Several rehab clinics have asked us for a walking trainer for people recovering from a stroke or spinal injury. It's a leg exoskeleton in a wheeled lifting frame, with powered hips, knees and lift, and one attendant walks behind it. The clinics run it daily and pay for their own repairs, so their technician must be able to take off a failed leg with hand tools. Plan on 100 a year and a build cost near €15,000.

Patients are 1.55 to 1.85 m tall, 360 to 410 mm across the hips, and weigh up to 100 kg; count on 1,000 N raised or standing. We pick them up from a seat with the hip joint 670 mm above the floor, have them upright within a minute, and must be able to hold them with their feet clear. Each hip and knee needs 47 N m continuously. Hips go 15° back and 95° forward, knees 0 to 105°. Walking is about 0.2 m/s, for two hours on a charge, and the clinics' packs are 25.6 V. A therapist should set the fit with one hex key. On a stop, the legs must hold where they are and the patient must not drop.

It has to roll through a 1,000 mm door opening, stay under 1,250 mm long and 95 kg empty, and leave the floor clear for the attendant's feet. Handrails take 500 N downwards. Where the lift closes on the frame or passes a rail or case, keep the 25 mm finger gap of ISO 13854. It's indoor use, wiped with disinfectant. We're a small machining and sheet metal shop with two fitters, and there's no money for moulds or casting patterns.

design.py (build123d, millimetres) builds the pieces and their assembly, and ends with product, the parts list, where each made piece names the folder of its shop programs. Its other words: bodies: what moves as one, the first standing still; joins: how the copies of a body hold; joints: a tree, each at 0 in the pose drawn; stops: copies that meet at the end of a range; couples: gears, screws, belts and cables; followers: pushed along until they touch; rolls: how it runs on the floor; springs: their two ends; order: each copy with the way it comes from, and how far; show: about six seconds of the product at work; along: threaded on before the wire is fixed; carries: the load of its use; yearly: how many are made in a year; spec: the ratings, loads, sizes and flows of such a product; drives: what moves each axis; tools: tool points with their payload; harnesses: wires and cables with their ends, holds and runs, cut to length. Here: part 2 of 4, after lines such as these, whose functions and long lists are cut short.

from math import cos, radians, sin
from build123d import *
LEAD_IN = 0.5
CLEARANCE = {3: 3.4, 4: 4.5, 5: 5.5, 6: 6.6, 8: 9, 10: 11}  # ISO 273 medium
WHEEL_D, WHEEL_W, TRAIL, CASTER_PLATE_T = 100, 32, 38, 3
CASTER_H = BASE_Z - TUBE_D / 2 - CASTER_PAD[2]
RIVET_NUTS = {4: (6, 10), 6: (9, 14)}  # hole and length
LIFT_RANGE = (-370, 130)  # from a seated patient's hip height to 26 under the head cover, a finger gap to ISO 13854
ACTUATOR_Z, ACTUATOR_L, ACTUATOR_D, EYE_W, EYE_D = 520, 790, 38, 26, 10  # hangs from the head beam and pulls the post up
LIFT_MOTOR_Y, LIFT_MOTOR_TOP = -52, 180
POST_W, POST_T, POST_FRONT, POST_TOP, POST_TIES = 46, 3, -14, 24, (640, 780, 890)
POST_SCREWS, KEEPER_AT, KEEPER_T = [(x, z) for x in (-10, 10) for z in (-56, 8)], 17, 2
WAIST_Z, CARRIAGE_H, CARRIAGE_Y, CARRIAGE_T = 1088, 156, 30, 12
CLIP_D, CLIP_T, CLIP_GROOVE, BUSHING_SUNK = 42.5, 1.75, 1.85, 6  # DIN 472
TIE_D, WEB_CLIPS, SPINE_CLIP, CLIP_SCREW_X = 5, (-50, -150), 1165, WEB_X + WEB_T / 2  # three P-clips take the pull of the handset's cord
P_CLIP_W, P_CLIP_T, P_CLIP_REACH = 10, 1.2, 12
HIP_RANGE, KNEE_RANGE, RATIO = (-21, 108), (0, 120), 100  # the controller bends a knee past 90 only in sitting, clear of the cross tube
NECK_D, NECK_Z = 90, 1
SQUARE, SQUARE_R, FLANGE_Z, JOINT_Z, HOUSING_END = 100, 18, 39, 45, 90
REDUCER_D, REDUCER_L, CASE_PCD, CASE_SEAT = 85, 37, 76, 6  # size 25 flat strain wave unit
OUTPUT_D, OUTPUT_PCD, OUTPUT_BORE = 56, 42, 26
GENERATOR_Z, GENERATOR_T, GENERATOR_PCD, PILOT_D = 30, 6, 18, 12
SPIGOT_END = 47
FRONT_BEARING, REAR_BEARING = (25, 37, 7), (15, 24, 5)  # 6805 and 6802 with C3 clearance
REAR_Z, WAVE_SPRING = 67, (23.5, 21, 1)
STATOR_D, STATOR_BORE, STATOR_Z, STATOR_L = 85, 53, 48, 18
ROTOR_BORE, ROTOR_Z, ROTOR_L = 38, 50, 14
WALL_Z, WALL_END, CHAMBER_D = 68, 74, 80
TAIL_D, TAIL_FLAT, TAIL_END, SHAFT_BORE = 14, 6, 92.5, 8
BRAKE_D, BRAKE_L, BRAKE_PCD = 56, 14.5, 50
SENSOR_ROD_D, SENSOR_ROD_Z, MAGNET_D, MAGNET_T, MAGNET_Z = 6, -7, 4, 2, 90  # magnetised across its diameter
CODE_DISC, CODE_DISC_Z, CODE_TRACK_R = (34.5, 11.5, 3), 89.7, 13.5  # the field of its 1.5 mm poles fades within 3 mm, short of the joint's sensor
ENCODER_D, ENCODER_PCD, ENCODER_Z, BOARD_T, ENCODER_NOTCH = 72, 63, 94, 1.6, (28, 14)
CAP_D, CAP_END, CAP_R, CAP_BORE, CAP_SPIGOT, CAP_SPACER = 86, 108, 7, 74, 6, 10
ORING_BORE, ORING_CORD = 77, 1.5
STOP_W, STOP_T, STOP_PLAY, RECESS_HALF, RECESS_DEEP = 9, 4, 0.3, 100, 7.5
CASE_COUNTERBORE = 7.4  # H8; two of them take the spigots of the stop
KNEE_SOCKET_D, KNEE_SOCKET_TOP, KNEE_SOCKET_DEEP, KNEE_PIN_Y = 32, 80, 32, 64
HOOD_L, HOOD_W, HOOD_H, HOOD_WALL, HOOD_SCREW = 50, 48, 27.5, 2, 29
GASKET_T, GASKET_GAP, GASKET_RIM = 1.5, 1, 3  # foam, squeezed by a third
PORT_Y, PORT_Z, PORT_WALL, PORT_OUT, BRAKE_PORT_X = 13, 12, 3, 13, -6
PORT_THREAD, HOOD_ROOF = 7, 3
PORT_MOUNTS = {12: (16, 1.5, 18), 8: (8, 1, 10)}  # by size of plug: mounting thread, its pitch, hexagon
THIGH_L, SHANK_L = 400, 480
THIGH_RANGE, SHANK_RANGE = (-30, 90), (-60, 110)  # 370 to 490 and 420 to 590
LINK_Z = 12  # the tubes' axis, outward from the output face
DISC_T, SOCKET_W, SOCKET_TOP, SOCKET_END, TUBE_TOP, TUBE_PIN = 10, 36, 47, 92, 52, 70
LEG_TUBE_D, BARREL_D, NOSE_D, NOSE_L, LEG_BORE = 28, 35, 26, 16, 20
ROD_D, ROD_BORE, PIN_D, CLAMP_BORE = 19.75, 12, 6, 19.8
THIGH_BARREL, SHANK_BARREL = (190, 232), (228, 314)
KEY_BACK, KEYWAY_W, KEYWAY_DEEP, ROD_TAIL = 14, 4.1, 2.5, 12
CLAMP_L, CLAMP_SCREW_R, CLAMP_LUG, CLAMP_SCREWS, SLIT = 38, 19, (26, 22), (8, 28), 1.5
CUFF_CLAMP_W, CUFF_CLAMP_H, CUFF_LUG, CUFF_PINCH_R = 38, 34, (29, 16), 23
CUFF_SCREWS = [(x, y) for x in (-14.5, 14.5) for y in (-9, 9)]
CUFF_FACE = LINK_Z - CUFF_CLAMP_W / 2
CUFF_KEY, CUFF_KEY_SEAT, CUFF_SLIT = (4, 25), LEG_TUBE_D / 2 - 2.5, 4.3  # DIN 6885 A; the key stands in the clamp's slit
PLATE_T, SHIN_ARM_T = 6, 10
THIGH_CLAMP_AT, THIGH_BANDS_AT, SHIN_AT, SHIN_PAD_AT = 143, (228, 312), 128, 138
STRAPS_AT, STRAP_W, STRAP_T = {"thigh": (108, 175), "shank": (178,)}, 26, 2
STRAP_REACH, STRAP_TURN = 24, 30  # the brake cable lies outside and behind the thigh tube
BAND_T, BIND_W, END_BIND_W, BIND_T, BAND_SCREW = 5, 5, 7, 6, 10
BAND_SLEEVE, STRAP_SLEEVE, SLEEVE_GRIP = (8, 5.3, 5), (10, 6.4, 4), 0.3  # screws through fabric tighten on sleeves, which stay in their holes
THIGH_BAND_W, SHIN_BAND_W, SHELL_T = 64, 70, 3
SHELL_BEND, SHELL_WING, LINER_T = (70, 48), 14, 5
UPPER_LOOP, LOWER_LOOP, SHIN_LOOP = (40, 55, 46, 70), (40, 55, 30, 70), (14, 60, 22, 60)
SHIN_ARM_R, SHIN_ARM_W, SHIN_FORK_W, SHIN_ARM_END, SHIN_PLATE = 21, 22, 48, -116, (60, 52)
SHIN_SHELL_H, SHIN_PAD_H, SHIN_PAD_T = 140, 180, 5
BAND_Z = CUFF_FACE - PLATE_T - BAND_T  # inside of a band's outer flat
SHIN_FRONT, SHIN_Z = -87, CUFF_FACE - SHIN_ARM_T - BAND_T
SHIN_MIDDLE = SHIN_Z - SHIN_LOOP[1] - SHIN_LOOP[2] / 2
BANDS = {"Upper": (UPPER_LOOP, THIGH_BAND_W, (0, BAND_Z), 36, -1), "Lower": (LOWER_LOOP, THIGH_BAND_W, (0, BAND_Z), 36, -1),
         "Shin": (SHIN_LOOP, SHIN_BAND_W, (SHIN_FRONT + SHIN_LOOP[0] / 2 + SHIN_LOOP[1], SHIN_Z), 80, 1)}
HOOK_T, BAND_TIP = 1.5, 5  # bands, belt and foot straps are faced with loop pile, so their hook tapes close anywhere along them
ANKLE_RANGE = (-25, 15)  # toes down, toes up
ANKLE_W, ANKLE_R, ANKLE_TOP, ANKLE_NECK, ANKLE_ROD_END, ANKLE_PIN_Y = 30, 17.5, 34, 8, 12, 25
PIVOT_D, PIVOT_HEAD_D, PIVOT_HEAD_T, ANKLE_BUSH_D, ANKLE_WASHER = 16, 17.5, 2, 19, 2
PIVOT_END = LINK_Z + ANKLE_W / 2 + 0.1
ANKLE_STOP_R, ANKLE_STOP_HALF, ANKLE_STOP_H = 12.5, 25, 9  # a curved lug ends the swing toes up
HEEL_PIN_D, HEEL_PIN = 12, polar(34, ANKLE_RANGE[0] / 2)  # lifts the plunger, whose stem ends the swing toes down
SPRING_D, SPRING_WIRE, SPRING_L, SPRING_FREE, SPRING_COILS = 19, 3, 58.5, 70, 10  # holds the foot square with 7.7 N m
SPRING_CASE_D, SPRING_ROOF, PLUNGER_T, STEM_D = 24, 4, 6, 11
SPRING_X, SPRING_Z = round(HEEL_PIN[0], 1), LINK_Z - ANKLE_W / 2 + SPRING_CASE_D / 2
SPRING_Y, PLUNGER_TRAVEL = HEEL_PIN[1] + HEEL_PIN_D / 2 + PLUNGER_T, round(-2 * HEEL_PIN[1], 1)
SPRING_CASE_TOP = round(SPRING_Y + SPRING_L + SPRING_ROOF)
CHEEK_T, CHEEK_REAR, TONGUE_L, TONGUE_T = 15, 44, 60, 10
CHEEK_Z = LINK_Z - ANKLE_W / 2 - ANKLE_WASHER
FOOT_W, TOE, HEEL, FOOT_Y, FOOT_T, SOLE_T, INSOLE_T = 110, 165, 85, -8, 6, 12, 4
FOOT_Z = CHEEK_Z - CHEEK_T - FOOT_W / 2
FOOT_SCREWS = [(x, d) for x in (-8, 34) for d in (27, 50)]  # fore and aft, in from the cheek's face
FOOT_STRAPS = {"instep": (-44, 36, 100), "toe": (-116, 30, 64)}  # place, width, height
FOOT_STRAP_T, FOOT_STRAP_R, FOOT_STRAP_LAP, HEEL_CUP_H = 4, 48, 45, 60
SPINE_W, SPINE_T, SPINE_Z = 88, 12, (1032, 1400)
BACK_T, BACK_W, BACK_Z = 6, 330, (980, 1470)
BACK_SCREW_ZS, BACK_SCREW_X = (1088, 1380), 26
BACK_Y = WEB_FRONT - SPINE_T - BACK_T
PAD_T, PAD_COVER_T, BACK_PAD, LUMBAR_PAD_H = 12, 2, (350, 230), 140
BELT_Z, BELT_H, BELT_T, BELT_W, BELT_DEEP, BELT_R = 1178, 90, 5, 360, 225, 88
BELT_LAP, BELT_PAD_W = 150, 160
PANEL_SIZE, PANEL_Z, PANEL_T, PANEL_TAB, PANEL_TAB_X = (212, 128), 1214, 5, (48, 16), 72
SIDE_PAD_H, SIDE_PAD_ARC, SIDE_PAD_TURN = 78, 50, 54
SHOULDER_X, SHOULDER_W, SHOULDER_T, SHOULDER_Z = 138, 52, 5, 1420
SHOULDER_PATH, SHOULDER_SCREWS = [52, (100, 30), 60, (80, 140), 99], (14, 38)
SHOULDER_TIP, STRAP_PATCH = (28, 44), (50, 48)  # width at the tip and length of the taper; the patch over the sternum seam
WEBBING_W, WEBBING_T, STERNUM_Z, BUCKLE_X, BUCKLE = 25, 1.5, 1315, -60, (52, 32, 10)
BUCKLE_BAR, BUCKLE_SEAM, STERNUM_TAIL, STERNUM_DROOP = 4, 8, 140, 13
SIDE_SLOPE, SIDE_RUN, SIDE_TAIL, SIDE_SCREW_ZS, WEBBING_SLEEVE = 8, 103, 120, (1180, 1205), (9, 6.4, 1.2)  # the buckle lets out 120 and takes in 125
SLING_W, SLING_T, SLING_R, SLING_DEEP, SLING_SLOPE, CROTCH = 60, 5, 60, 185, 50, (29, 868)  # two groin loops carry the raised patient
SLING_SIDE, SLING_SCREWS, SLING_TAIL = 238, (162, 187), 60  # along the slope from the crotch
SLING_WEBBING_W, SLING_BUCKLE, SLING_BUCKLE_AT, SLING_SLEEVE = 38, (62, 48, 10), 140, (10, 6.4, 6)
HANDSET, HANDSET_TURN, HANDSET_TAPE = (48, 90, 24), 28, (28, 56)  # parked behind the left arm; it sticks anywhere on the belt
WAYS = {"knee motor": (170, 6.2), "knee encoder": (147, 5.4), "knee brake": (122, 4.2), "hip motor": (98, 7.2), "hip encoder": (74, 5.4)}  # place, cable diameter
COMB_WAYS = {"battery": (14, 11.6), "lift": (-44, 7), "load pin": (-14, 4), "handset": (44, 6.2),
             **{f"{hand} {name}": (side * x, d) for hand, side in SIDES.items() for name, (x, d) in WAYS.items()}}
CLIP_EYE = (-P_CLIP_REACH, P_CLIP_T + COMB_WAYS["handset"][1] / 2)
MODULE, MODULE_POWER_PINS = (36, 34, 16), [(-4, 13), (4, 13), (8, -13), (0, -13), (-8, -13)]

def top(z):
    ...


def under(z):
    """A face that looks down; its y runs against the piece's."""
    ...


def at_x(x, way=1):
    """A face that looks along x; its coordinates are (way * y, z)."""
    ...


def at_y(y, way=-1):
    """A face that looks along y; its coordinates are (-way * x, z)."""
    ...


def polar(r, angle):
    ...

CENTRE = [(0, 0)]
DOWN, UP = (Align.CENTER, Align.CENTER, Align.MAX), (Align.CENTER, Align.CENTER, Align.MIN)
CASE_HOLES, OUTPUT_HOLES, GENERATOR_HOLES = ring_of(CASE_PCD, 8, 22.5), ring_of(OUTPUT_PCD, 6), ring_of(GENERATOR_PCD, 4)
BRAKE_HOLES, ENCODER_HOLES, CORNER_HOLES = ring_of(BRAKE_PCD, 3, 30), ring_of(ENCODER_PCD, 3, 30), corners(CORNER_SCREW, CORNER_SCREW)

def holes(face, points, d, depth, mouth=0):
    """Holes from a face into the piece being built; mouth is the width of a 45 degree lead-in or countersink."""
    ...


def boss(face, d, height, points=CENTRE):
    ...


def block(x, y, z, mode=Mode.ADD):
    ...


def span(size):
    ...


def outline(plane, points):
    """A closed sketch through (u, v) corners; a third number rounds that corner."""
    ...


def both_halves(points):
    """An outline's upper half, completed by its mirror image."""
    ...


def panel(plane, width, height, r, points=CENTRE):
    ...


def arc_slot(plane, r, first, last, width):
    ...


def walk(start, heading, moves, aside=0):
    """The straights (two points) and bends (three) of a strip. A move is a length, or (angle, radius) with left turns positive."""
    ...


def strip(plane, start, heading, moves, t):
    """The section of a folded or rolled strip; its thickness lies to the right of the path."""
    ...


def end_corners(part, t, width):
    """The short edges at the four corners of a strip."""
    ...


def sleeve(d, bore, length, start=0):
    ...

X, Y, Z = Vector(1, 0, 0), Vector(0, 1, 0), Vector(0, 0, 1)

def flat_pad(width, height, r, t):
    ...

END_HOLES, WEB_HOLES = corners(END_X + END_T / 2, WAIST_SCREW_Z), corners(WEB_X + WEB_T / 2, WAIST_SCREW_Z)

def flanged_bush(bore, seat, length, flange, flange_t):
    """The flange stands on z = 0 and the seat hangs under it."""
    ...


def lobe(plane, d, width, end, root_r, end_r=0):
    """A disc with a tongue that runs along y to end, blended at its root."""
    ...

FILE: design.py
def make_output_arm():
    with BuildPart() as part:
        extrude(lobe(Plane.XY, NECK_D, SOCKET_W, -SOCKET_END, 14), -DISC_T)
        with BuildSketch(at_y(-SOCKET_TOP)):
            Rectangle(SOCKET_W, LINK_Z, align=(Align.CENTER, Align.MIN))
            with Locations((0, LINK_Z)):
                Circle(SOCKET_W / 2)
        extrude(amount=SOCKET_END - SOCKET_TOP)
        pilot = OUTPUT_BORE / 2 - 0.02
        revolve(outline(Plane.XZ, [(0, 0), (pilot, 0), (pilot, 3 - LEAD_IN), (pilot - LEAD_IN, 3), (0, 3)]), Axis.Z)
        holes(top(3), CENTRE, SENSOR_ROD_D + 0.05, 3 - SENSOR_ROD_Z, LEAD_IN)
        extrude(arc_slot(Plane.XY, CASE_PCD / 2, 90 - RECESS_HALF, 90 + RECESS_HALF, STOP_W + 2 * STOP_PLAY), -RECESS_DEEP, mode=Mode.SUBTRACT)
        holes(top(0), OUTPUT_HOLES, CLEARANCE[6], DISC_T)
        holes(under(-DISC_T), OUTPUT_HOLES, 11, 6)
        holes(at_y(-SOCKET_END), [(0, LINK_Z)], LEG_TUBE_D, SOCKET_END - TUBE_TOP, LEAD_IN)
        holes(under(-DISC_T), [(0, TUBE_PIN)], PIN_D, DISC_T + LINK_Z + SOCKET_W / 2, LEAD_IN)
    return part.part


def stop_block(limits):  # its spigots stand in the reducer's counterbores and take the thrust
    spigot = CASE_SEAT - NECK_Z - 0.2
    with BuildPart() as part:
        extrude(arc_slot(Plane.XY, CASE_PCD / 2, 90 + limits[1] - RECESS_HALF - 0.4, 90 + limits[0] + RECESS_HALF + 0.4, STOP_W), -STOP_T)
        boss(Plane.XY, CASE_COUNTERBORE - 0.06, spigot, CASE_HOLES[2:4])
        chamfer(part.edges().group_by(Axis.Z)[-1], LEAD_IN)
        holes(top(spigot), CASE_HOLES[2:4], CLEARANCE[4], spigot + STOP_T)
    return part.part


def make_right_hip_stop():
    return stop_block(HIP_RANGE)


def make_left_hip_stop():
    return other_hand(make_right_hip_stop())


def make_left_knee_stop():
    return stop_block(KNEE_RANGE)


def make_right_knee_stop():
    return other_hand(make_left_knee_stop())


def make_rotor_shaft():  # journals k6
    face, c, nose = GENERATOR_Z + GENERATOR_T, LEAD_IN, CODE_DISC[1] / 2 - 0.02
    pilot, front, seat, rear, tail = PILOT_D / 2 - 0.01, FRONT_BEARING[0] / 2 + 0.004, ROTOR_BORE / 2 - 0.02, REAR_BEARING[0] / 2 + 0.003, TAIL_D / 2 - 0.02
    with BuildPart() as part:
        revolve(outline(Plane.XZ, [
            (SHAFT_BORE / 2, face - 4), (pilot - c, face - 4), (pilot, face - 4 + c), (pilot, face), (front - c, face), (front, face + c), (front, SPIGOT_END), (14, SPIGOT_END),
            (14, ROTOR_Z), (seat - c, ROTOR_Z), (seat, ROTOR_Z + c), (seat, ROTOR_Z + ROTOR_L), (20.5, ROTOR_Z + ROTOR_L), (20.5, REAR_Z - c), (8.75, REAR_Z - c), (8.75, REAR_Z),
            (rear, REAR_Z), (rear, WALL_END - c), (tail, WALL_END), (tail, CODE_DISC_Z), (nose, CODE_DISC_Z), (nose, TAIL_END - c), (nose - c, TAIL_END), (SHAFT_BORE / 2, TAIL_END)]), Axis.Z)
        holes(under(face), GENERATOR_HOLES, 3, 9)
        block(span(TAIL_D), (TAIL_FLAT, TAIL_D), (WALL_END + 1, TAIL_END), Mode.SUBTRACT)  # drives the brake disc
    return part.part


def make_sensor_rod():  # brings the joint's angle through the rotor shaft
    end = MAGNET_Z + MAGNET_T - LEAD_IN
    with BuildPart() as part:
        boss(top(SENSOR_ROD_Z), SENSOR_ROD_D, end - SENSOR_ROD_Z)
        holes(top(end), CENTRE, MAGNET_D + 0.1, end - MAGNET_Z)
    return part.part


def make_encoder_board():
    with BuildPart() as part:
        boss(Plane.XY, ENCODER_D, BOARD_T)
        extrude(panel(Plane.XY, ENCODER_NOTCH[0], ENCODER_D, 3, [(0, ENCODER_NOTCH[1] + ENCODER_D / 2)]), BOARD_T, mode=Mode.SUBTRACT)
        holes(top(BOARD_T), ENCODER_HOLES, 3.2, BOARD_T)
    return part.part


GROOVE_Z = HOUSING_END - CAP_SPIGOT / 2


def make_drive_cap():
    spigot, groove, start, ceiling = CHAMBER_D / 2 - 0.05, CHAMBER_D / 2 - 1.2, HOUSING_END - CAP_SPIGOT, ENCODER_Z + BOARD_T + CAP_SPACER
    with BuildPart() as part:
        revolve(outline(Plane.XZ, [(0, ceiling), (CAP_BORE / 2, ceiling), (CAP_BORE / 2, start), (spigot - LEAD_IN, start), (spigot, start + LEAD_IN), (spigot, GROOVE_Z - 1), (groove, GROOVE_Z - 1),
                                   (groove, GROOVE_Z + 1), (spigot, GROOVE_Z + 1), (spigot, HOUSING_END), (CAP_D / 2, HOUSING_END), (CAP_D / 2, CAP_END, CAP_R), (0, CAP_END)]), Axis.Z)
        holes(top(CAP_END), ENCODER_HOLES, CLEARANCE[3], CAP_END - ceiling)
    return part.part


def plug_hood(slope, brake):
    """Stands on y = 0; the M12 sockets look along +x. They are tightened from outside, while the side walls keep their nuts from turning."""
    half, w, ceiling = HOOD_L / 2, HOOD_WALL, HOOD_H - HOOD_ROOF
    with BuildPart() as part:
        extrude(outline(Plane.XY, [(-half, 0), (half, 0), (half, HOOD_H, 3), (slope - half, HOOD_H, 8), (-half, 11, 5)]), HOOD_W / 2, both=True)
        fillet([e for face in part.faces().filter_by(Axis.Z) for e in face.edges() if e.center().Y > 1], 2)
        extrude(panel(at_y(0, 1), 2 * HOOD_SCREW + 8, 9, 4), 3)
        extrude(outline(Plane.XY, [(w - half, 0), (half - PORT_WALL, 0), (half - PORT_WALL, ceiling), (slope + w - half, ceiling), (w - half, 9)]), HOOD_W / 2 - w, both=True, mode=Mode.SUBTRACT)
        block(span(HOOD_L), (0, GASKET_GAP), span(HOOD_W), Mode.SUBTRACT)  # only the ears bear on the housing
        holes(at_y(3, 1), [(-HOOD_SCREW, 0), (HOOD_SCREW, 0)], CLEARANCE[3], 3)
        holes(at_x(half), [(PORT_Y, -PORT_Z), (PORT_Y, PORT_Z)], PORT_MOUNTS[12][0] + 0.3, PORT_WALL)  # M12 sockets, mounted by M16 x 1.5
        if brake:
            holes(at_y(HOOD_H, 1), [(-BRAKE_PORT_X, 0)], PORT_MOUNTS[8][0] + 0.3, HOOD_ROOF)  # M8 socket
    return part.part


def make_hood_gasket():
    with BuildPart() as part:
        extrude(panel(Plane.XY, HOOD_L, HOOD_W, 2), GASKET_T)
        extrude(panel(Plane.XY, HOOD_L - 4 * GASKET_RIM, HOOD_W - 2 * GASKET_RIM, 3), GASKET_T, mode=Mode.SUBTRACT)
    return part.part


def make_hip_hood():
    return plug_hood(30, False)


def make_knee_hood():
    return plug_hood(7, True)


# ======== Links
def leg_tube(barrel, cuff):
    """Along -z from the joint's axis; +y is the patient's side."""
    r, big, nose, bore, end, c = LEG_TUBE_D / 2 - 0.02, BARREL_D / 2, NOSE_D / 2 - 0.01, LEG_BORE / 2, barrel[1] + NOSE_L, LEAD_IN
    with BuildPart() as part:
        revolve(outline(Plane.XZ, [(u, -s) for u, s in [(bore, TUBE_TOP), (r - c, TUBE_TOP), (r, TUBE_TOP + c), (r, barrel[0]), (big - 1, barrel[0]), (big, barrel[0] + 1), (big, barrel[1] - c),
                                                        (big - c, barrel[1]), (nose, barrel[1]), (nose, end - c), (nose - c, end), (bore, end)]]), Axis.Z)
        holes(at_y(big, 1), [(0, -TUBE_PIN)], PIN_D, BARREL_D)
        holes(at_y(big, 1), [(0, KEY_BACK - barrel[1])], 6, big)
        with BuildSketch(at_y(-CUFF_KEY_SEAT)):
            with Locations((0, -cuff)):
                SlotOverall(CUFF_KEY[1] + 0.2, CUFF_KEY[0], rotation=90)
        extrude(amount=CUFF_KEY[0], mode=Mode.SUBTRACT)
    return part.part


def make_thigh_tube():
    return leg_tube(THIGH_BARREL, THIGH_CLAMP_AT)


def make_shank_tube():
    return leg_tube(SHANK_BARREL, SHIN_AT)


def leg_rod(barrel, travel, end, pin):
    """The closed keyway ends the travel both ways."""
    key = barrel[1] - KEY_BACK
    with BuildPart() as part:
        add(sleeve(ROD_D, ROD_BORE, end - key + travel[1] + ROD_TAIL, -end))
        chamfer(part.edges().filter_by(GeomType.CIRCLE).group_by(SortBy.RADIUS)[-1], LEAD_IN)
        with BuildSketch(at_y(LEG_BORE / 2, 1)):
            with Locations((0, sum(travel) / 2 - key)):
                SlotCenterToCenter(travel[1] - travel[0], KEYWAY_W, rotation=90)
        extrude(amount=-KEYWAY_DEEP, mode=Mode.SUBTRACT)
        holes(at_y(LEG_BORE / 2, 1), [(0, -pin)], PIN_D, LEG_BORE)
    return part.part


def make_thigh_rod():
    return leg_rod(THIGH_BARREL, THIGH_RANGE, THIGH_L - KNEE_SOCKET_TOP + KNEE_SOCKET_DEEP, THIGH_L - KNEE_PIN_Y)


def make_shank_rod():
    return leg_rod(SHANK_BARREL, SHANK_RANGE, SHANK_L - ANKLE_ROD_END, SHANK_L - ANKLE_PIN_Y)


def pinch(reach, width, screws, d, heights, slit):
    """Slits a clamp's lug along y, with a clearance hole in one ear and a thread in the other."""
    block(span(slit), (0, reach), heights, Mode.SUBTRACT)
    holes(at_x(width), screws, d, 2 * width)
    holes(at_x(width), screws, CLEARANCE[d], width)
    holes(at_x(width), screws, 2 * d - 1, width / 2)


def make_left_length_clamp():  # the upper screw grips the tube's nose, the lower one the rod
    with BuildPart() as part:
        extrude(lobe(Plane.XY, BARREL_D, CLAMP_LUG[1], CLAMP_LUG[0], 7, 2), -CLAMP_L)
        holes(top(0), CENTRE, NOSE_D, NOSE_L + 0.5, LEAD_IN)
        holes(under(-CLAMP_L), CENTRE, CLAMP_BORE, CLAMP_L, LEAD_IN)
        pinch(*CLAMP_LUG, [(CLAMP_SCREW_R, -s) for s in CLAMP_SCREWS], 6, (-CLAMP_L, 0), SLIT)
    return part.part


def make_cuff_clamp():  # +y is the patient's side
    half = CUFF_CLAMP_W / 2
    with BuildPart() as part:
        extrude(lobe(Plane.XY, CUFF_CLAMP_W, CUFF_LUG[1], -CUFF_LUG[0], 7, 2), CUFF_CLAMP_H / 2, both=True)
        block(span(CUFF_CLAMP_W), (0, half), span(CUFF_CLAMP_H))
        holes(top(CUFF_CLAMP_H / 2), CENTRE, LEG_TUBE_D, CUFF_CLAMP_H, LEAD_IN)
        holes(at_y(half, 1), CUFF_SCREWS, 4, 9)
        pinch(-CUFF_LUG[0], CUFF_LUG[1], [(-CUFF_PINCH_R, 0)], 5, span(CUFF_CLAMP_H), CUFF_SLIT)
    return part.part


def make_tube_strap():
    with BuildPart() as part:
        extrude(strip(Plane.XY, (3, LEG_TUBE_D / 2), 180, [3, (345, LEG_TUBE_D / 2)], STRAP_T), STRAP_W / 2, both=True)
    return part.part


def make_cable_strap():  # its eye is drawn tight round the cable
    r, eye, blend, lean = LEG_TUBE_D / 2, WAYS["knee brake"][1] / 2 - 0.1, 2 * STRAP_T, 25
    along, across = polar(1, lean)
    flank = ((r + blend) * across - eye - blend) / along
    neck = [flank, (lean - 90, blend), STRAP_REACH - (r + blend) * along - flank * across]
    with BuildPart() as part:
        extrude(strip(Plane.XY, (0, r), 180, [(180 - lean, r), *neck, (180, eye), *neck[::-1], (178 - lean, r)], STRAP_T), STRAP_W / 2, both=True)
    return part.part


# ======== Cuffs: the left leg's front is -x; the right leg takes the same pieces upside down
BAND_HOLES = [(-BAND_SCREW, 0), (BAND_SCREW, 0)]


def make_thigh_carrier():
    first, last = THIGH_CLAMP_AT - CUFF_CLAMP_H / 2, THIGH_BANDS_AT[1] + 10
    with BuildPart() as part:
        extrude(panel(Plane.XY, CUFF_CLAMP_W + 4, last - first, 6, [(0, -(first + last) / 2)]), PLATE_T)
        holes(top(PLATE_T), [(x, y - THIGH_CLAMP_AT) for x, y in CUFF_SCREWS], CLEARANCE[4], PLATE_T)
        holes(top(PLATE_T), [(x, -s) for x, _ in BAND_HOLES for s in THIGH_BANDS_AT], 5, PLATE_T)
    return part.part


def band_path(title):
    """Once round the limb; the free end laps over the other. Gives plane, start, heading and moves."""
    (flat, outer, straight, inner), _, (x, z), angle, side = BANDS[title]
    lap = BAND_T + HOOK_T
    moves = [straight + lap, (90, inner - lap), flat + 2 * (outer - inner), (90, inner), straight, (90, outer), flat, (90, outer), straight + lap, (angle, inner), BAND_TIP]
    return at_y(0, side), (lap - side * x - flat / 2 - outer, z - outer), -90, moves


def band(title, width, t):
    with BuildPart() as part:
        extrude(strip(*band_path(title), t), width / 2, both=True)
    return part.part


def thigh_band(title):
    with BuildPart() as part:
        add(band(title, THIGH_BAND_W, BAND_T))
        holes(top(BAND_Z + BAND_T), BAND_HOLES, BAND_SLEEVE[0] - SLEEVE_GRIP, BAND_T)
    return part.part


def make_upper_band():
    return thigh_band("Upper")


def make_lower_band():
    return thigh_band("Lower")


def make_shin_band():
    with BuildPart() as part:
        add(band("Shin", SHIN_BAND_W, BAND_T))
        holes(at_x(SHIN_FRONT), [(0, SHIN_MIDDLE)], 8, BAND_T)
    return part.part


def make_upper_binding():
    return band("Upper", BIND_W, BIND_T)


def make_lower_binding():
    return band("Lower", BIND_W, BIND_T)


def make_shin_binding():
    return band("Shin", BIND_W, BIND_T)


def make_thigh_end_binding():
    return flat_pad(END_BIND_W, THIGH_BAND_W + 2 * BIND_W, 1, BIND_T)


def make_shin_end_binding():
    return flat_pad(END_BIND_W, SHIN_BAND_W + 2 * BIND_W, 1, BIND_T)


def band_tape(title):  # hook tape under the whole lap
    plane, start, heading, moves = band_path(title)
    straight, (angle, r), _ = moves[-3:]
    with BuildPart() as part:
        extrude(strip(plane, (start[0] - BAND_T, start[1]), heading, [straight, (angle, r - HOOK_T)], HOOK_T), BANDS[title][1] / 2 - 2, both=True)
    return part.part


def make_upper_hook_tape():
    return band_tape("Upper")


def make_lower_hook_tape():
    return band_tape("Lower")


def make_shin_hook_tape():
    return band_tape("Shin")


def rounded_strip(plane, start, heading, moves, t, width, r, grow=0):
    """A curved pad with round corners, larger all round by grow."""
    start = Vector(start) - Vector(polar(grow, heading))
    with BuildPart() as part:
        extrude(strip(plane, start, heading, [moves[0] + grow, *moves[1:-1], moves[-1] + grow], t), width / 2 + grow, both=True)
        fillet(end_corners(part, t, width + 2 * grow), r + grow)
    return part.part


def curved_binding(pad, shape=rounded_strip):
    with BuildPart() as part:
        add(shape(*pad, grow=BIND_W))
        add(shape(*pad), mode=Mode.SUBTRACT)
        with Locations(pad[0]), Locations(pad[1]):
            Box(4 * BIND_W, 4 * BIND_W, 0.6, mode=Mode.SUBTRACT)  # where the tape's ends meet
    return part.part


def flat_binding(width, height, r, t):
    with BuildPart() as part:
        half, side, corner = width / 2 - r - 0.1, height - 2 * r, (90, r)
        extrude(strip(Plane.XY, (0.1, -height / 2), 0, [half, corner, side, corner, width - 2 * r, corner, side, corner, half], BIND_W), t)
    return part.part


def make_thigh_shell():  # in front only, so that nothing hard lies in the bend of the knee
    flat = UPPER_LOOP[0]
    with BuildPart() as part:
        add(rounded_strip(Plane.XZ, (flat / 2, BAND_Z - SHELL_T), 180, [flat, SHELL_BEND, SHELL_WING], SHELL_T, THIGH_BAND_W - 4, 10))
        holes(top(BAND_Z), BAND_HOLES, CLEARANCE[5], SHELL_T)
    return part.part


def make_thigh_liner():  # covers the shell's edges; the screw heads lie 2 under its face
    flat, face = UPPER_LOOP[0], BAND_Z - SHELL_T
    with BuildPart() as part:
        add(rounded_strip(Plane.XZ, (flat / 2, face - LINER_T), 180, [flat, (SHELL_BEND[0], SHELL_BEND[1] - LINER_T), SHELL_WING], LINER_T, THIGH_BAND_W - 4, 10, grow=3))
        holes(top(face), BAND_HOLES, 10, LINER_T)
    return part.part


def shin_curve(inset, t, r, angle, wing, height, corner):
    """A guard that curves back on both sides of the shin."""
    half = walk((SHIN_FRONT + inset + t, SHIN_MIDDLE), 90, [SHIN_LOOP[2] / 2, (-angle, r), wing])
    return Plane.XZ, half[-1][-1], 270 - angle, [wing, (angle, r), SHIN_LOOP[2], (angle, r), wing], t, height, corner


SHIN_PAD = shin_curve(SHELL_T, SHIN_PAD_T, 45, 62, 30, SHIN_PAD_H, 20)


def make_shin_shell():
    with BuildPart() as part:
        add(rounded_strip(*shin_curve(0, SHELL_T, 50, 44, 24, SHIN_SHELL_H, 22)))
        holes(at_x(SHIN_FRONT + SHELL_T), [(0, SHIN_MIDDLE)], 8.3, SHELL_T)
    return part.part


def make_shin_pad():
    return rounded_strip(*SHIN_PAD)


def make_shin_pad_binding():
    return curved_binding(SHIN_PAD)


def make_shin_arm():  # the neck bears 80 MPa at the knee's rated torque, 180 at its peak
    front, inside, neck = SHIN_FRONT - BAND_T, CUFF_FACE - SHIN_ARM_T, SHIN_ARM_W / 2
    fork, root = Plane((front, 0, 0), (0, 0, 1), (-1, 0, 0)), inside - SHIN_ARM_R
    with BuildPart() as part:
        extrude(outline(top(inside), both_halves([(22, CUFF_CLAMP_H / 2, 4), (-22, CUFF_CLAMP_H / 2, 8), (-36, neck, 8), (front + SHIN_ARM_R, neck)])), SHIN_ARM_T)
        extrude(strip(Plane.XZ, (front + SHIN_ARM_R, inside), 180, [(90, SHIN_ARM_R)], SHIN_ARM_T), neck, both=True)
        extrude(outline(fork, both_halves([(root, neck), (root - 4, neck, 6), (root - 14, SHIN_FORK_W / 2, 6), (SHIN_ARM_END, SHIN_FORK_W / 2, 4)])), SHIN_ARM_T)
        extrude(panel(fork, 50, 6, 2.9, [(SHIN_MIDDLE + 8, y) for y in (-16, 16)]), SHIN_ARM_T, mode=Mode.SUBTRACT)
        extrude(panel(fork, 34, CLEARANCE[6], 3.2, [(SHIN_MIDDLE, 0)]), SHIN_ARM_T, mode=Mode.SUBTRACT)  # sideways setting
        holes(top(CUFF_FACE), CUFF_SCREWS, CLEARANCE[4], SHIN_ARM_T)
    return part.part


def make_shin_plate():
    with BuildPart() as part:
        extrude(panel(Plane.XY, *SHIN_PLATE, 3, [(-12, 0)]), PLATE_T)
        holes(top(PLATE_T), CENTRE, CLEARANCE[6], PLATE_T)
        extrude(panel(Plane.XY, 14, 6, 2.9, [(-27, y) for y in (-16, 16)]), PLATE_T, mode=Mode.SUBTRACT)
    return part.part


# ======== Ankles and feet
def sector(plane, inner, outer, first, last):
    return strip(plane, polar(inner, first), first + 90, [(last - first, inner)], outer - inner)


def make_left_ankle_block():
    inner, reach = LINK_Z - ANKLE_W / 2, HEEL_PIN[1] + PLUNGER_TRAVEL
    with BuildPart() as part:
        block((-ANKLE_R, ANKLE_R), (0, ANKLE_TOP), (inner, inner + ANKLE_W))
        boss(top(inner), 2 * ANKLE_R, ANKLE_W)
        boss(at_y(ANKLE_TOP, 1), LEG_TUBE_D, ANKLE_NECK, [(0, LINK_Z)])
        block((0, SPRING_X), (0, ANKLE_TOP), (inner, inner + SPRING_CASE_D))
        boss(at_y(0, 1), SPRING_CASE_D, SPRING_CASE_TOP, [(-SPRING_X, SPRING_Z)])  # behind the rod
        holes(at_y(ANKLE_TOP + ANKLE_NECK, 1), [(0, LINK_Z)], LEG_BORE, ANKLE_TOP + ANKLE_NECK - ANKLE_ROD_END, LEAD_IN)
        holes(under(inner), CENTRE, ANKLE_BUSH_D, ANKLE_W, LEAD_IN)
        holes(under(inner), [(0, -ANKLE_PIN_Y)], PIN_D, ANKLE_W, LEAD_IN)
        recess = sector(top(inner), ANKLE_STOP_R - 1.5, ANKLE_R + 1, 270 - ANKLE_STOP_HALF - ANKLE_RANGE[1], 273 + ANKLE_STOP_HALF - ANKLE_RANGE[0])
        extrude(recess, ANKLE_STOP_H - ANKLE_WASHER + 0.5, mode=Mode.SUBTRACT)
        holes(at_y(0), [(SPRING_X, SPRING_Z)], SPRING_D + 1, SPRING_Y + SPRING_L)
        holes(at_y(0), [(SPRING_X, SPRING_Z)], CLEARANCE[6], SPRING_CASE_TOP)
        with BuildSketch(top(inner)):
            with Locations((SPRING_X, 0)):
                SlotCenterToCenter(2 * reach, HEEL_PIN_D + 2.5, rotation=90)
        extrude(amount=SPRING_CASE_D, mode=Mode.SUBTRACT)
    return part.part


def make_ankle_plunger():  # a screw through the roof draws it up against the spring, and sets where the foot rests
    head, stem, end = SPRING_D / 2 + 0.35, STEM_D / 2, SPRING_L - PLUNGER_TRAVEL
    with BuildPart() as part:
        revolve(outline(Plane.XZ, [(0, -PLUNGER_T), (head, -PLUNGER_T), (head, -LEAD_IN), (head - LEAD_IN, 0), (stem, 0, 0.8), (stem, end - LEAD_IN), (stem - LEAD_IN, end), (0, end)]), Axis.Z)
        holes(top(end), CENTRE, 6, 20)
    return part.part


def make_ankle_bush():  # pressed in, 0.04 tight
    return flanged_bush(PIVOT_D, ANKLE_BUSH_D + 0.04, ANKLE_W, ANKLE_BUSH_D + 3, ANKLE_WASHER - 0.1)


def make_ankle_pivot():  # pressed into the foot bracket, 0.04 tight
    start, head, seat, journal = CHEEK_Z - CHEEK_T, PIVOT_HEAD_D / 2, PIVOT_D / 2 + 0.02, PIVOT_D / 2 - 0.04
    with BuildPart() as part:
        revolve(outline(Plane.XZ, [(0, start + 0.2), (head, start + 0.2), (head, start + PIVOT_HEAD_T), (seat, start + PIVOT_HEAD_T), (seat, CHEEK_Z - LEAD_IN), (journal, CHEEK_Z),
                                   (journal, PIVOT_END - LEAD_IN), (journal - LEAD_IN, PIVOT_END), (0, PIVOT_END)]), Axis.Z)
        holes(top(PIVOT_END), CENTRE, 6, 15)
    return part.part


def make_left_foot_bracket():
    floor = FOOT_Y - TONGUE_T
    with BuildPart() as part:
        extrude(outline(at_y(FOOT_Y), [(-ANKLE_R, CHEEK_Z), (-ANKLE_R, CHEEK_Z - TONGUE_L, 8), (CHEEK_REAR, CHEEK_Z - TONGUE_L, 8), (CHEEK_REAR, CHEEK_Z)]), TONGUE_T)
        cheek = [(-ANKLE_R, floor), (CHEEK_REAR, floor), (CHEEK_REAR, 2, 8), (6, ANKLE_R, ANKLE_R), (-ANKLE_R, ANKLE_R, ANKLE_R)]
        extrude(outline(top(CHEEK_Z), cheek), -CHEEK_T)
        extrude(sector(top(CHEEK_Z), ANKLE_STOP_R, ANKLE_R, 270 - ANKLE_STOP_HALF, 270 + ANKLE_STOP_HALF), ANKLE_STOP_H)
        holes(top(CHEEK_Z), CENTRE, PIVOT_D, CHEEK_T)
        holes(top(CHEEK_Z), [HEEL_PIN], HEEL_PIN_D, CHEEK_T, LEAD_IN)
        holes(under(CHEEK_Z - TONGUE_L), CENTRE, PIVOT_HEAD_D + 0.5, TONGUE_L - CHEEK_T + PIVOT_HEAD_T)
        holes(at_y(floor), [(x, CHEEK_Z - d) for x, d in FOOT_SCREWS], CLEARANCE[6], TONGUE_T, 3.42)  # ISO 10642
    return part.part


def other_hand(piece):
    with BuildPart() as part:
        mirror(piece, Plane.YZ)
    return part.part


def make_right_ankle_block():
    return other_hand(make_left_ankle_block())


def make_right_foot_bracket():
    return other_hand(make_left_foot_bracket())


def make_right_length_clamp():
    return other_hand(make_left_length_clamp())


def footprint(inset=0):
    return outline(Plane.XY, both_halves([(inset - TOE, FOOT_W / 2 - inset, 28 - inset), (HEEL - inset, FOOT_W / 2 - inset, 52 - inset)]))


def make_foot_plate():  # +y is the patient's side
    with BuildPart() as part:
        extrude(footprint(), FOOT_T / 2, both=True)
        holes(top(FOOT_T / 2), [(x, FOOT_Z - CHEEK_Z + d) for x, d in FOOT_SCREWS], 6, FOOT_T)
    return part.part


def make_sole():
    with BuildPart() as part:
        extrude(footprint(), SOLE_T / 2, both=True)
        extrude(panel(Plane.XY, ANKLE_R + CHEEK_REAR + 4, 2 * (TONGUE_L - CHEEK_T) + 2, 4, [((CHEEK_REAR - ANKLE_R) / 2, -FOOT_W / 2)]), SOLE_T, both=True, mode=Mode.SUBTRACT)
    return part.part


def make_insole():
    with BuildPart() as part:
        extrude(footprint(11), INSOLE_T / 2, both=True)
    return part.part


def foot_strap_path(kind):
    """Over the shoe, down, between plate and sole, and up again; the second end laps over the first. Gives start, heading and moves."""
    t, r, height, half = FOOT_STRAP_T, FOOT_STRAP_R, FOOT_STRAPS[kind][2], FOOT_W / 2 + 1
    lap, side = t + HOOK_T, height - r - t
    crown = 2 * (half - r) + lap
    start = Vector(half - r, height - r) + Vector(polar(r - lap, 90 - FOOT_STRAP_LAP))
    return start, 180 - FOOT_STRAP_LAP, [(FOOT_STRAP_LAP, r - lap), crown, (90, r - lap), side, (90, t), 2 * (half - t), (90, t), side, (90, r), crown, (FOOT_STRAP_LAP, r)]


def foot_strap(kind, width=None):
    with BuildPart() as part:
        extrude(strip(Plane.YZ, *foot_strap_path(kind), FOOT_STRAP_T), (width or FOOT_STRAPS[kind][1]) / 2, both=True)
    return part.part


def make_instep_strap():
    return foot_strap("instep")


def make_instep_binding():
    return foot_strap("instep", BIND_W)


def make_toe_strap():
    return foot_strap("toe")


def make_toe_binding():
    return foot_strap("toe", BIND_W)


def make_foot_hook_tape():  # origin under the upper end's crown
    start, heading, moves = foot_strap_path("toe")
    bend, (_, width, height) = (FOOT_STRAP_LAP, FOOT_STRAP_R - HOOK_T), FOOT_STRAPS["toe"]
    with BuildPart() as part:
        extrude(strip(Plane.YZ, start + Vector(polar(FOOT_STRAP_T, heading - 90)) - Vector(0, height), heading, [bend, moves[1], bend], HOOK_T), width / 2, both=True)
    return part.part


def make_heel_cup():
    r, front = FOOT_W / 2 - FOOT_STRAP_T - 1, FOOT_STRAPS["instep"][0] + FOOT_STRAPS["instep"][1] / 2 + BIND_W
    side = HEEL - FOOT_W / 2 - front
    with BuildPart() as part:
        extrude(strip(Plane.XY, (front, -r), 0, [side, (180, r), side], FOOT_STRAP_T), HEEL_CUP_H / 2, both=True)
    return part.part


def make_ankle_spring():
    return sleeve(SPRING_D, SPRING_D - 2 * SPRING_WIRE, SPRING_L)


# ======== Trunk harness
BACK_HOLES = [(x, z - WAIST_Z) for x in (-BACK_SCREW_X, BACK_SCREW_X) for z in BACK_SCREW_ZS]
BELT_HOLES = [(x, BELT_Z - WAIST_Z) for x in (-BACK_SCREW_X, BACK_SCREW_X)]
STRAP_HOLES = [(x, SHOULDER_Z + z - WAIST_Z) for x in (-SHOULDER_X, SHOULDER_X) for z in SHOULDER_SCREWS]
SIDE_PAD_START = walk((BELT_R + BELT_T, 0), -90, [(-SIDE_PAD_ARC / 2, BELT_R + BELT_T), 12])[-1][-1]
SIDE_PAD = (Plane.XY, SIDE_PAD_START, 90 - SIDE_PAD_ARC / 2, [12, (SIDE_PAD_ARC, BELT_R + BELT_T), 12], PANEL_T, SIDE_PAD_H, 10)
SHOULDER = (Plane.YZ, (0, 0), 90, SHOULDER_PATH, SHOULDER_T, SHOULDER_W, 22)
SHOULDER_END = Vector(BACK_Y + BACK_T, SHOULDER_Z) + walk((0, 0), 90, SHOULDER_PATH)[-1][-1]
SIDE_TAB = ((WEBBING_T, 45), -90, [33, (90 - SIDE_SLOPE, 12), 15])  # from the shoulder strap's end

SIDE_BUCKLE_AT = walk(*SIDE_TAB)[-1][-1] + Vector(polar(BUCKLE[0] / 2 - BUCKLE_SEAM, -SIDE_SLOPE))
SIDE_BAR = SIDE_BUCKLE_AT + Vector(polar(BUCKLE[0] / 2 - BUCKLE_BAR, -SIDE_SLOPE))
SIDE_LEVEL = walk(SIDE_BAR, -SIDE_SLOPE, [SIDE_RUN, (SIDE_SLOPE, 20)])[-1][-1]
SIDE_HOLES = [(x, z - WAIST_Z) for x in (-SHOULDER_X, SHOULDER_X) for z in SIDE_SCREW_ZS]
SLING_HOLES = [(side * (CROTCH[0] + x), CROTCH[1] + z - WAIST_Z) for side in (1, -1) for x, z in (polar(s, SLING_SLOPE) for s in SLING_SCREWS)]
ROUND_THE_BAR = [(90, WEBBING_T), BUCKLE[2] - 2 * WEBBING_T, (90, WEBBING_T)]
SLEEVES = {"Strap": STRAP_SLEEVE, "Webbing": WEBBING_SLEEVE, "Sling": SLING_SLEEVE}


def make_spine():
    with BuildPart() as part:
        extrude(panel(Plane.XY, SPINE_W, SPINE_Z[1] - SPINE_Z[0], 6, [(0, sum(SPINE_Z) / 2 - WAIST_Z)]), SPINE_T)
        extrude(panel(Plane.XY, 40, 150, 12, [(0, 195)]), SPINE_T, mode=Mode.SUBTRACT)
        holes(top(SPINE_T), WEB_HOLES, CLEARANCE[8], SPINE_T, 4.46)  # ISO 10642
        holes(top(SPINE_T), BACK_HOLES + BELT_HOLES, 6, SPINE_T)
        holes(top(SPINE_T), [(CLIP_SCREW_X, SPINE_CLIP - WAIST_Z)], 4, SPINE_T)
    return part.part


def make_back_plate():
    with BuildPart() as part:
        extrude(panel(Plane.XY, BACK_W, BACK_Z[1] - BACK_Z[0], 14, [(0, sum(BACK_Z) / 2 - WAIST_Z)]), BACK_T)
        extrude(panel(Plane.XY, 66, 120, 16, [(x, y) for x in (-81, 81) for y in (90, 240)]), BACK_T, mode=Mode.SUBTRACT)
        slots = [(x, SHOULDER_END.Y + SIDE_LEVEL.Y - WEBBING_T - WAIST_Z) for x in (-SHOULDER_X, SHOULDER_X)]
        extrude(panel(Plane.XY, WEBBING_W + 4, BACK_T, 2, slots), BACK_T, mode=Mode.SUBTRACT)
        holes(top(BACK_T), BACK_HOLES + BELT_HOLES, CLEARANCE[6], BACK_T)
        holes(top(BACK_T), STRAP_HOLES + SIDE_HOLES + SLING_HOLES, 6, BACK_T)
    return part.part


def make_back_foam():
    return flat_pad(*BACK_PAD, 10, PAD_T - PAD_COVER_T)


def make_back_pad():
    return flat_pad(*BACK_PAD, 10, PAD_COVER_T)


def make_back_pad_binding():
    return flat_binding(*BACK_PAD, 10, PAD_T)


def make_lumbar_pad():
    return flat_pad(BACK_W, LUMBAR_PAD_H, 14, PAD_T)


def belt(height):
    """One end steps in under the other, behind the front panel."""
    front, side, corner, lap = BELT_W - 2 * BELT_R, BELT_DEEP - 2 * BELT_R, (90, BELT_R), BELT_T + HOOK_T
    along, across = polar(1, 20)
    step = [BELT_LAP, (-20, 3 * BELT_T), (lap - 5 * BELT_T * (1 - along)) / across, (20, 2 * BELT_T)]
    moves = [*step, front - walk((0, 0), 0, step)[-1][-1].X, corner, side, corner, front, corner, side, corner, BELT_LAP]
    with BuildPart() as part:
        extrude(strip(Plane.XY, (-front / 2, lap - BELT_T - BELT_DEEP), 0, moves, BELT_T), height / 2, both=True)
    return part.part


def make_chest_belt():
    with BuildPart() as part:
        add(belt(BELT_H))
        holes(at_y(-BELT_T), [(x, 0) for x, _ in BELT_HOLES], STRAP_SLEEVE[0] - SLEEVE_GRIP, BELT_T)
    return part.part


def make_belt_binding():
    return belt(BIND_W)


def make_belt_hook_tape():
    return flat_pad(BELT_LAP - 6, BELT_H - 6, 2, HOOK_T)


def make_belt_pad():  # the screw heads lie under its face
    with BuildPart() as part:
        add(flat_pad(BELT_PAD_W, BELT_H, 10, LINER_T))
        holes(top(LINER_T), [(x, 0) for x, _ in BELT_HOLES], 11, LINER_T)
    return part.part


def make_hook_tape():  # on the back of the handset
    return flat_pad(*HANDSET_TAPE, 2, HOOK_T)


def make_panel_tab():
    return flat_pad(*PANEL_TAB, 1, WEBBING_T)


def make_front_panel():
    return flat_pad(*PANEL_SIZE, 8, PANEL_T)


def make_panel_binding():
    return flat_binding(*PANEL_SIZE, 8, PANEL_T + 1)


def make_side_pad():
    return rounded_strip(*SIDE_PAD)


def make_side_pad_binding():
    return curved_binding(SIDE_PAD)


def tapered_strap(plane, start, heading, moves, t, width, r, grow=0):
    """A curved pad whose hanging end narrows to a round tip, larger all round by grow."""
    (tip, length), end = SHOULDER_TIP, walk(start, heading, moves)[-1][-1]
    face = Plane((0, end.X, end.Y), Z, -Y)
    with BuildPart() as part:
        add(rounded_strip(plane, start, heading, moves, t, width, r, grow))
        block(span(2 * width), (end.X - t, end.X), (end.Y - grow, end.Y + length + 10), Mode.SUBTRACT)
        extrude(outline(face, both_halves([(length + 10, width / 2 + grow), (length, width / 2 + grow, 50 + grow), (-grow, tip / 2 + 0.75 * grow, 17 + grow)])), t)
    return part.part


def make_shoulder_strap():
    with BuildPart() as part:
        add(tapered_strap(*SHOULDER))
        holes(at_y(0), [(0, z) for z in SHOULDER_SCREWS], STRAP_SLEEVE[0] - SLEEVE_GRIP, SHOULDER_T)
    return part.part


def make_shoulder_binding():
    return curved_binding(SHOULDER, tapered_strap)


def make_strap_patch():
    return flat_pad(*STRAP_PATCH, 2, WEBBING_T)


def make_side_tab():  # from the shoulder strap to its buckle
    with BuildPart() as part:
        extrude(strip(Plane.YZ, *SIDE_TAB, WEBBING_T), WEBBING_W / 2, both=True)
    return part.part


def make_side_webbing():  # round the buckle's bar, under the arm, and through a slot in the back plate
    start = SIDE_BAR + Vector(polar(SIDE_TAIL, -SIDE_SLOPE)) + Vector(polar(BUCKLE[2], 90 - SIDE_SLOPE))
    rear, r = BACK_Y + BACK_T - SHOULDER_END.X, 2 * WEBBING_T
    moves = [SIDE_TAIL, *ROUND_THE_BAR, SIDE_RUN, (SIDE_SLOPE, 20), rear - r - SIDE_LEVEL.X, (-90, r + WEBBING_T), 68]
    with BuildPart() as part:
        extrude(strip(Plane.YZ, start, 180 - SIDE_SLOPE, moves, WEBBING_T), WEBBING_W / 2, both=True)
        holes(at_y(rear), [(0, z - SHOULDER_END.Y) for z in SIDE_SCREW_ZS], WEBBING_SLEEVE[0] - SLEEVE_GRIP, WEBBING_T)
    return part.part


STERNUM_END = SHOULDER_X + 15
SHORT_STERNUM = (-STERNUM_END, BUCKLE_X - BUCKLE[0] / 2 + BUCKLE_SEAM)


def make_short_sternum_strap():
    return flat_pad(SHORT_STERNUM[1] - SHORT_STERNUM[0], WEBBING_W, 1, WEBBING_T)


def make_long_sternum_strap():
    bar, face, half = BUCKLE_X + BUCKLE[0] / 2 - BUCKLE_BAR, WEBBING_T + BUCKLE[2], WEBBING_W / 2
    root, (x, y) = bar + BUCKLE_SEAM, polar(STERNUM_TAIL, -STERNUM_DROOP)
    with BuildPart() as part:
        extrude(strip(Plane.XZ, (root, face), 180, [BUCKLE_SEAM, *ROUND_THE_BAR, STERNUM_END - bar], WEBBING_T), half, both=True)
        extrude(outline(top(face), [(root, half), (root, -half), (root + x, y - half), (root + x, y + half)]), WEBBING_T)
    return part.part


SLING_BAR = SLING_BUCKLE_AT + SLING_BUCKLE[0] / 2 - BUCKLE_BAR


def make_groin_strap():  # padded tubular webbing, from behind the back plate under the seat and up the groin; x runs up the slope
    end, corner = SLING_SCREWS[-1] + 20, (90, SLING_R)
    with BuildPart() as part:
        add(rounded_strip(Plane.XY, (end, 0), 180, [end - SLING_R, corner, SLING_DEEP - 2 * SLING_R, corner, SLING_SIDE - 2 * SLING_R], SLING_T, SLING_W, 12))
        holes(at_y(0), [(s, 0) for s in SLING_SCREWS], SLING_SLEEVE[0] - SLEEVE_GRIP, SLING_T)
    return part.part


def make_groin_tab():  # round the buckle's other bar; its end is stitched down
    bar, turn = 2 * SLING_BUCKLE_AT - SLING_BAR, (-90, 2 * WEBBING_T)
    moves = [bar - SLING_R, turn, SLING_BUCKLE[2] - 2 * WEBBING_T, turn, SLING_WEBBING_W]
    with BuildPart() as part:
        extrude(strip(Plane.XY, (SLING_R, -SLING_DEEP - SLING_T), 0, moves, WEBBING_T), SLING_WEBBING_W / 2, both=True)
    return part.part


def make_hip_webbing():  # closes the groin loop: round the buckle's bar and over the hip to the back plate
    t, front, turn = WEBBING_T, SLING_DEEP + SLING_T, (-90, 2 * WEBBING_T)
    moves = [SLING_TAIL, turn, SLING_BUCKLE[2] - 2 * t, turn, SLING_SIDE - SLING_R - SLING_BAR, (90, SLING_R), front + SLING_T - SLING_R - 8, (90, 8), SLING_SIDE + 12 - SLING_SCREWS[0]]
    with BuildPart() as part:
        extrude(strip(Plane.XY, (SLING_BAR + SLING_TAIL, -front - SLING_BUCKLE[2] - 2 * t), 180, moves, t), SLING_WEBBING_W / 2, both=True)
        holes(at_y(SLING_T), [(s, 0) for s in SLING_SCREWS], SLING_SLEEVE[0] - SLEEVE_GRIP, t)
    return part.part


# ======== Standard parts and bought units
CAP_HEADS, BUTTON_HEADS = {3: 5.5, 4: 7, 5: 8.5, 6: 10, 8: 13, 10: 16}, {3: 5.7, 4: 7.6, 5: 9.5, 6: 10.5}


def hexagon(face, flats, height, mode=Mode.ADD):
    with BuildSketch(face) as sketch:
        RegularPolygon(flats / 2, 6, major_radius=False)
    extrude(sketch.sketch, height, mode=mode)


def cap_screw(d, length):  # ISO 4762
    with BuildPart() as part:
        boss(Plane.XY, CAP_HEADS[d], d)
        boss(under(0), d, length)
        hexagon(top(d), 0.8 * d, -0.55 * d, Mode.SUBTRACT)
    return part.part


def button_screw(d, length):  # ISO 7380
    r, h = BUTTON_HEADS[d] / 2, 0.55 * d
    with BuildPart() as part:
        revolve(outline(Plane.XZ, [(0, -length), (d / 2, -length), (d / 2, 0), (r, 0), (r, 0.2 * h), (0.8 * r, 0.65 * h), (0.45 * r, h), (0, h)]), Axis.Z)
        hexagon(top(h), 0.6 * d, -0.6 * h, Mode.SUBTRACT)
    return part.part


def sunk_screw(d, length):  # ISO 10642
    with BuildPart() as part:
        revolve(outline(Plane.XZ, [(0, -length), (d / 2, -length), (d / 2, -0.62 * d), (1.12 * d, 0), (0, 0)]), Axis.Z)
        hexagon(Plane.XY, 0.6 * d, -0.4 * d, Mode.SUBTRACT)
    return part.part


def set_screw(d, length, dog=0):  # ISO 4026, or ISO 4028 with a dog point
    with BuildPart() as part:
        boss(under(0), d, length - dog)
        boss(under(0), 4, length)
        hexagon(Plane.XY, d / 2, -d / 2, Mode.SUBTRACT)
    return part.part


def lock_nut(d, flats, hex_h, height):  # ISO 7040
    with BuildPart() as part:
        hexagon(Plane.XY, flats, hex_h)
        boss(Plane.XY, 0.9 * flats, height)
        holes(top(height), CENTRE, d, height)
    return part.part


def flanged_nut(d, shank, length, flange, flange_t):
    with BuildPart() as part:
        add(sleeve(flange, d, flange_t))
        add(sleeve(shank, d, length, -length))
    return part.part


def rivet_nut(d):
    r, length = RIVET_NUTS[d][0] / 2, RIVET_NUTS[d][1]
    with BuildPart() as part:
        revolve(outline(Plane.XZ, [(d / 2, 0), (r + LEAD_IN, 0), (r, -LEAD_IN), (r, -length), (d / 2, -length)]), Axis.Z)
    return part.part


def make_cuff_key():
    with BuildPart() as part:
        with BuildSketch():
            SlotOverall(CUFF_KEY[1], CUFF_KEY[0], rotation=90)
        extrude(amount=CUFF_KEY[0])
    return part.part


def linear_shaft(d, bore, length):
    with BuildPart() as part:
        add(sleeve(d, bore, length))
        chamfer(part.edges().filter_by(GeomType.CIRCLE).group_by(SortBy.RADIUS)[-1], 1)
    return part.part


def make_circlip():
    with BuildPart() as part:
        add(sleeve(CLIP_D, 35, CLIP_T))
        block(span(10), (0, CLIP_D), (0, CLIP_T), Mode.SUBTRACT)
    return part.part


def make_cable_clip():
    d, t = COMB_WAYS["handset"][1], P_CLIP_T
    with BuildPart() as part:
        block((-P_CLIP_REACH, P_CLIP_W / 2), span(P_CLIP_W), (0, 2 * t))
        boss(at_y(P_CLIP_W / 2), d + 2 * t, P_CLIP_W, [CLIP_EYE])
        holes(at_y(-P_CLIP_W / 2), [CLIP_EYE], d, P_CLIP_W)
        holes(top(2 * t), CENTRE, CLEARANCE[4], 2 * t)
    return part.part


def make_servo_module():
    with BuildPart() as part:
        add(flat_pad(*MODULE[:2], 1, MODULE[2]))
        with Locations(top(MODULE[2])), GridLocations(5, 0, 6, 1):
            Box(3, MODULE[1], 6, align=DOWN, mode=Mode.SUBTRACT)
    return part.part


def spacer(length):
    with BuildPart() as part:
        hexagon(Plane.XY, 5, length)
        boss(under(0), 3, 6)
        holes(top(length), CENTRE, 3, 6)
    return part.part


def bearing_ring(size, outer):
    bore, outside, width = size
    race = bore + 0.32 * (outside - bore)
    with BuildPart() as part:
        add(sleeve(outside, race + 0.1, width) if outer else sleeve(race, bore, width))
        if outer:
            for face in (top(width), under(0)):
                holes(face, CENTRE, outside - 0.3 * (outside - bore), 0.3)
    return part.part


def make_reducer_case():
    with BuildPart() as part:
        add(sleeve(REDUCER_D - 0.02, OUTPUT_D + 0.1, REDUCER_L - NECK_Z, NECK_Z))
        holes(top(REDUCER_L), CENTRE, 62.2, 17)
        holes(top(14), CENTRE, 66.1, 8)  # crossed rollers
        holes(top(REDUCER_L), CASE_HOLES, CLEARANCE[4], REDUCER_L)
        holes(under(NECK_Z), CASE_HOLES, CASE_COUNTERBORE, CASE_SEAT - NECK_Z)
    return part.part


def make_reducer_output():
    with BuildPart() as part:
        boss(Plane.XY, OUTPUT_D, 21)
        boss(top(6.05), 66, 7.9)
        boss(top(21), 62, 15)
        holes(top(36), CENTRE, 60.6, 13)
        holes(top(36), CENTRE, OUTPUT_BORE, 36)
        holes(under(0), OUTPUT_HOLES, 6, 12)
    return part.part


def make_wave_generator():
    with BuildPart() as part:
        add(sleeve(60.4, PILOT_D, GENERATOR_T, GENERATOR_Z))
        holes(under(GENERATOR_Z), GENERATOR_HOLES, CLEARANCE[3], GENERATOR_T)
    return part.part


def make_stator():
    with BuildPart() as part:
        add(sleeve(STATOR_D - 0.04, STATOR_BORE, STATOR_L - 3, STATOR_Z + 3))
        add(sleeve(CHAMBER_D - 2, STATOR_BORE + 3, STATOR_L + 1, STATOR_Z))
    return part.part


def make_brake():
    with BuildPart() as part:
        add(sleeve(BRAKE_D, TAIL_D + 2, BRAKE_L, WALL_END))
        holes(top(WALL_END + 6), CENTRE, 44, 4.2)
        holes(top(WALL_END + BRAKE_L), BRAKE_HOLES, CLEARANCE[3], BRAKE_L)
    return part.part


def make_brake_disc():
    with BuildPart() as part:
        add(sleeve(43, TAIL_D, 4, WALL_END + 1.9))
        block(span(TAIL_D), (TAIL_FLAT + 0.02, TAIL_D / 2), (WALL_END + 1.9, WALL_END + 5.9))
    return part.part


def make_cap_seal():
    with BuildPart() as part:
        Torus((ORING_BORE + ORING_CORD) / 2, ORING_CORD / 2)
    return part.part


def panel_socket(d):  # IEC 61076-2
    mount, _, flats = PORT_MOUNTS[d]
    with BuildPart() as part:
        boss(under(0), mount, PORT_THREAD)
        hexagon(Plane.XY, flats, 4)
        boss(Plane.XY, d, PORT_OUT)
        holes(top(PORT_OUT), CENTRE, d - 3, PORT_OUT - 4)
    return part.part


def make_actuator():
    stroke = LIFT_RANGE[1] - LIFT_RANGE[0]
    with BuildPart() as part:
        extrude(outline(Plane.YZ, [(-13, -13, 12), (13, -13, 12), (13, 24), (-13, 24)]), EYE_W / 2, both=True)
        extrude(panel(top(24), ACTUATOR_D, ACTUATOR_D - LIFT_MOTOR_Y, 18, [(0, LIFT_MOTOR_Y / 2)]), 46)
        boss(top(24), 52, LIFT_MOTOR_TOP - 24, [(0, LIFT_MOTOR_Y)])
        boss(top(70), ACTUATOR_D, stroke + 50)
        holes(top(stroke + 100), CENTRE, 32, stroke + 20)
        holes(top(stroke + 120), CENTRE, EYE_W + 0.2, 20)
        holes(at_x(EYE_W / 2), CENTRE, EYE_D + 0.2, EYE_W)
    return part.part


def make_actuator_rod():
    piston = 80 + LIFT_RANGE[1]
    with BuildPart() as part:
        boss(top(piston), 31.8, 20)
        boss(top(piston), EYE_W, ACTUATOR_L - piston)
        extrude(panel(Plane.YZ, 28, 28, 8, [(0, ACTUATOR_L)]), EYE_W / 2, both=True)
        holes(at_x(EYE_W / 2), [(0, ACTUATOR_L)], EYE_D + 0.2, EYE_W)
    return part.part


def make_load_pin():  # its keeper sets the way in which it measures
    with BuildPart() as part:
        extrude(lobe(Plane.XY, 20, 10, -KEEPER_AT - 5, 2, 4), KEEPER_T)
        boss(Plane.XY, 18, 14)
        boss(under(0), EYE_D, POST_W + 14)
        holes(top(KEEPER_T), [(0, -KEEPER_AT)], CLEARANCE[4], KEEPER_T)
    return part.part


def make_handset():
    face = top(HANDSET[2])
    with BuildPart() as part:
        extrude(panel(Plane.XY, *HANDSET[:2], 10), HANDSET[2])
        fillet(part.edges().group_by(Axis.Z)[-1], 3)
        boss(face, 16, 6, [(0, 22)])
        boss(face.offset(6), 32, 8, [(0, 22)])
        fillet(part.edges().group_by(Axis.Z)[-1], 4)
        boss(face, 14, 1.5, [(0, -12), (0, -30)])
    return part.part


AXLE = (TRAIL, WHEEL_D / 2 - CASTER_H)
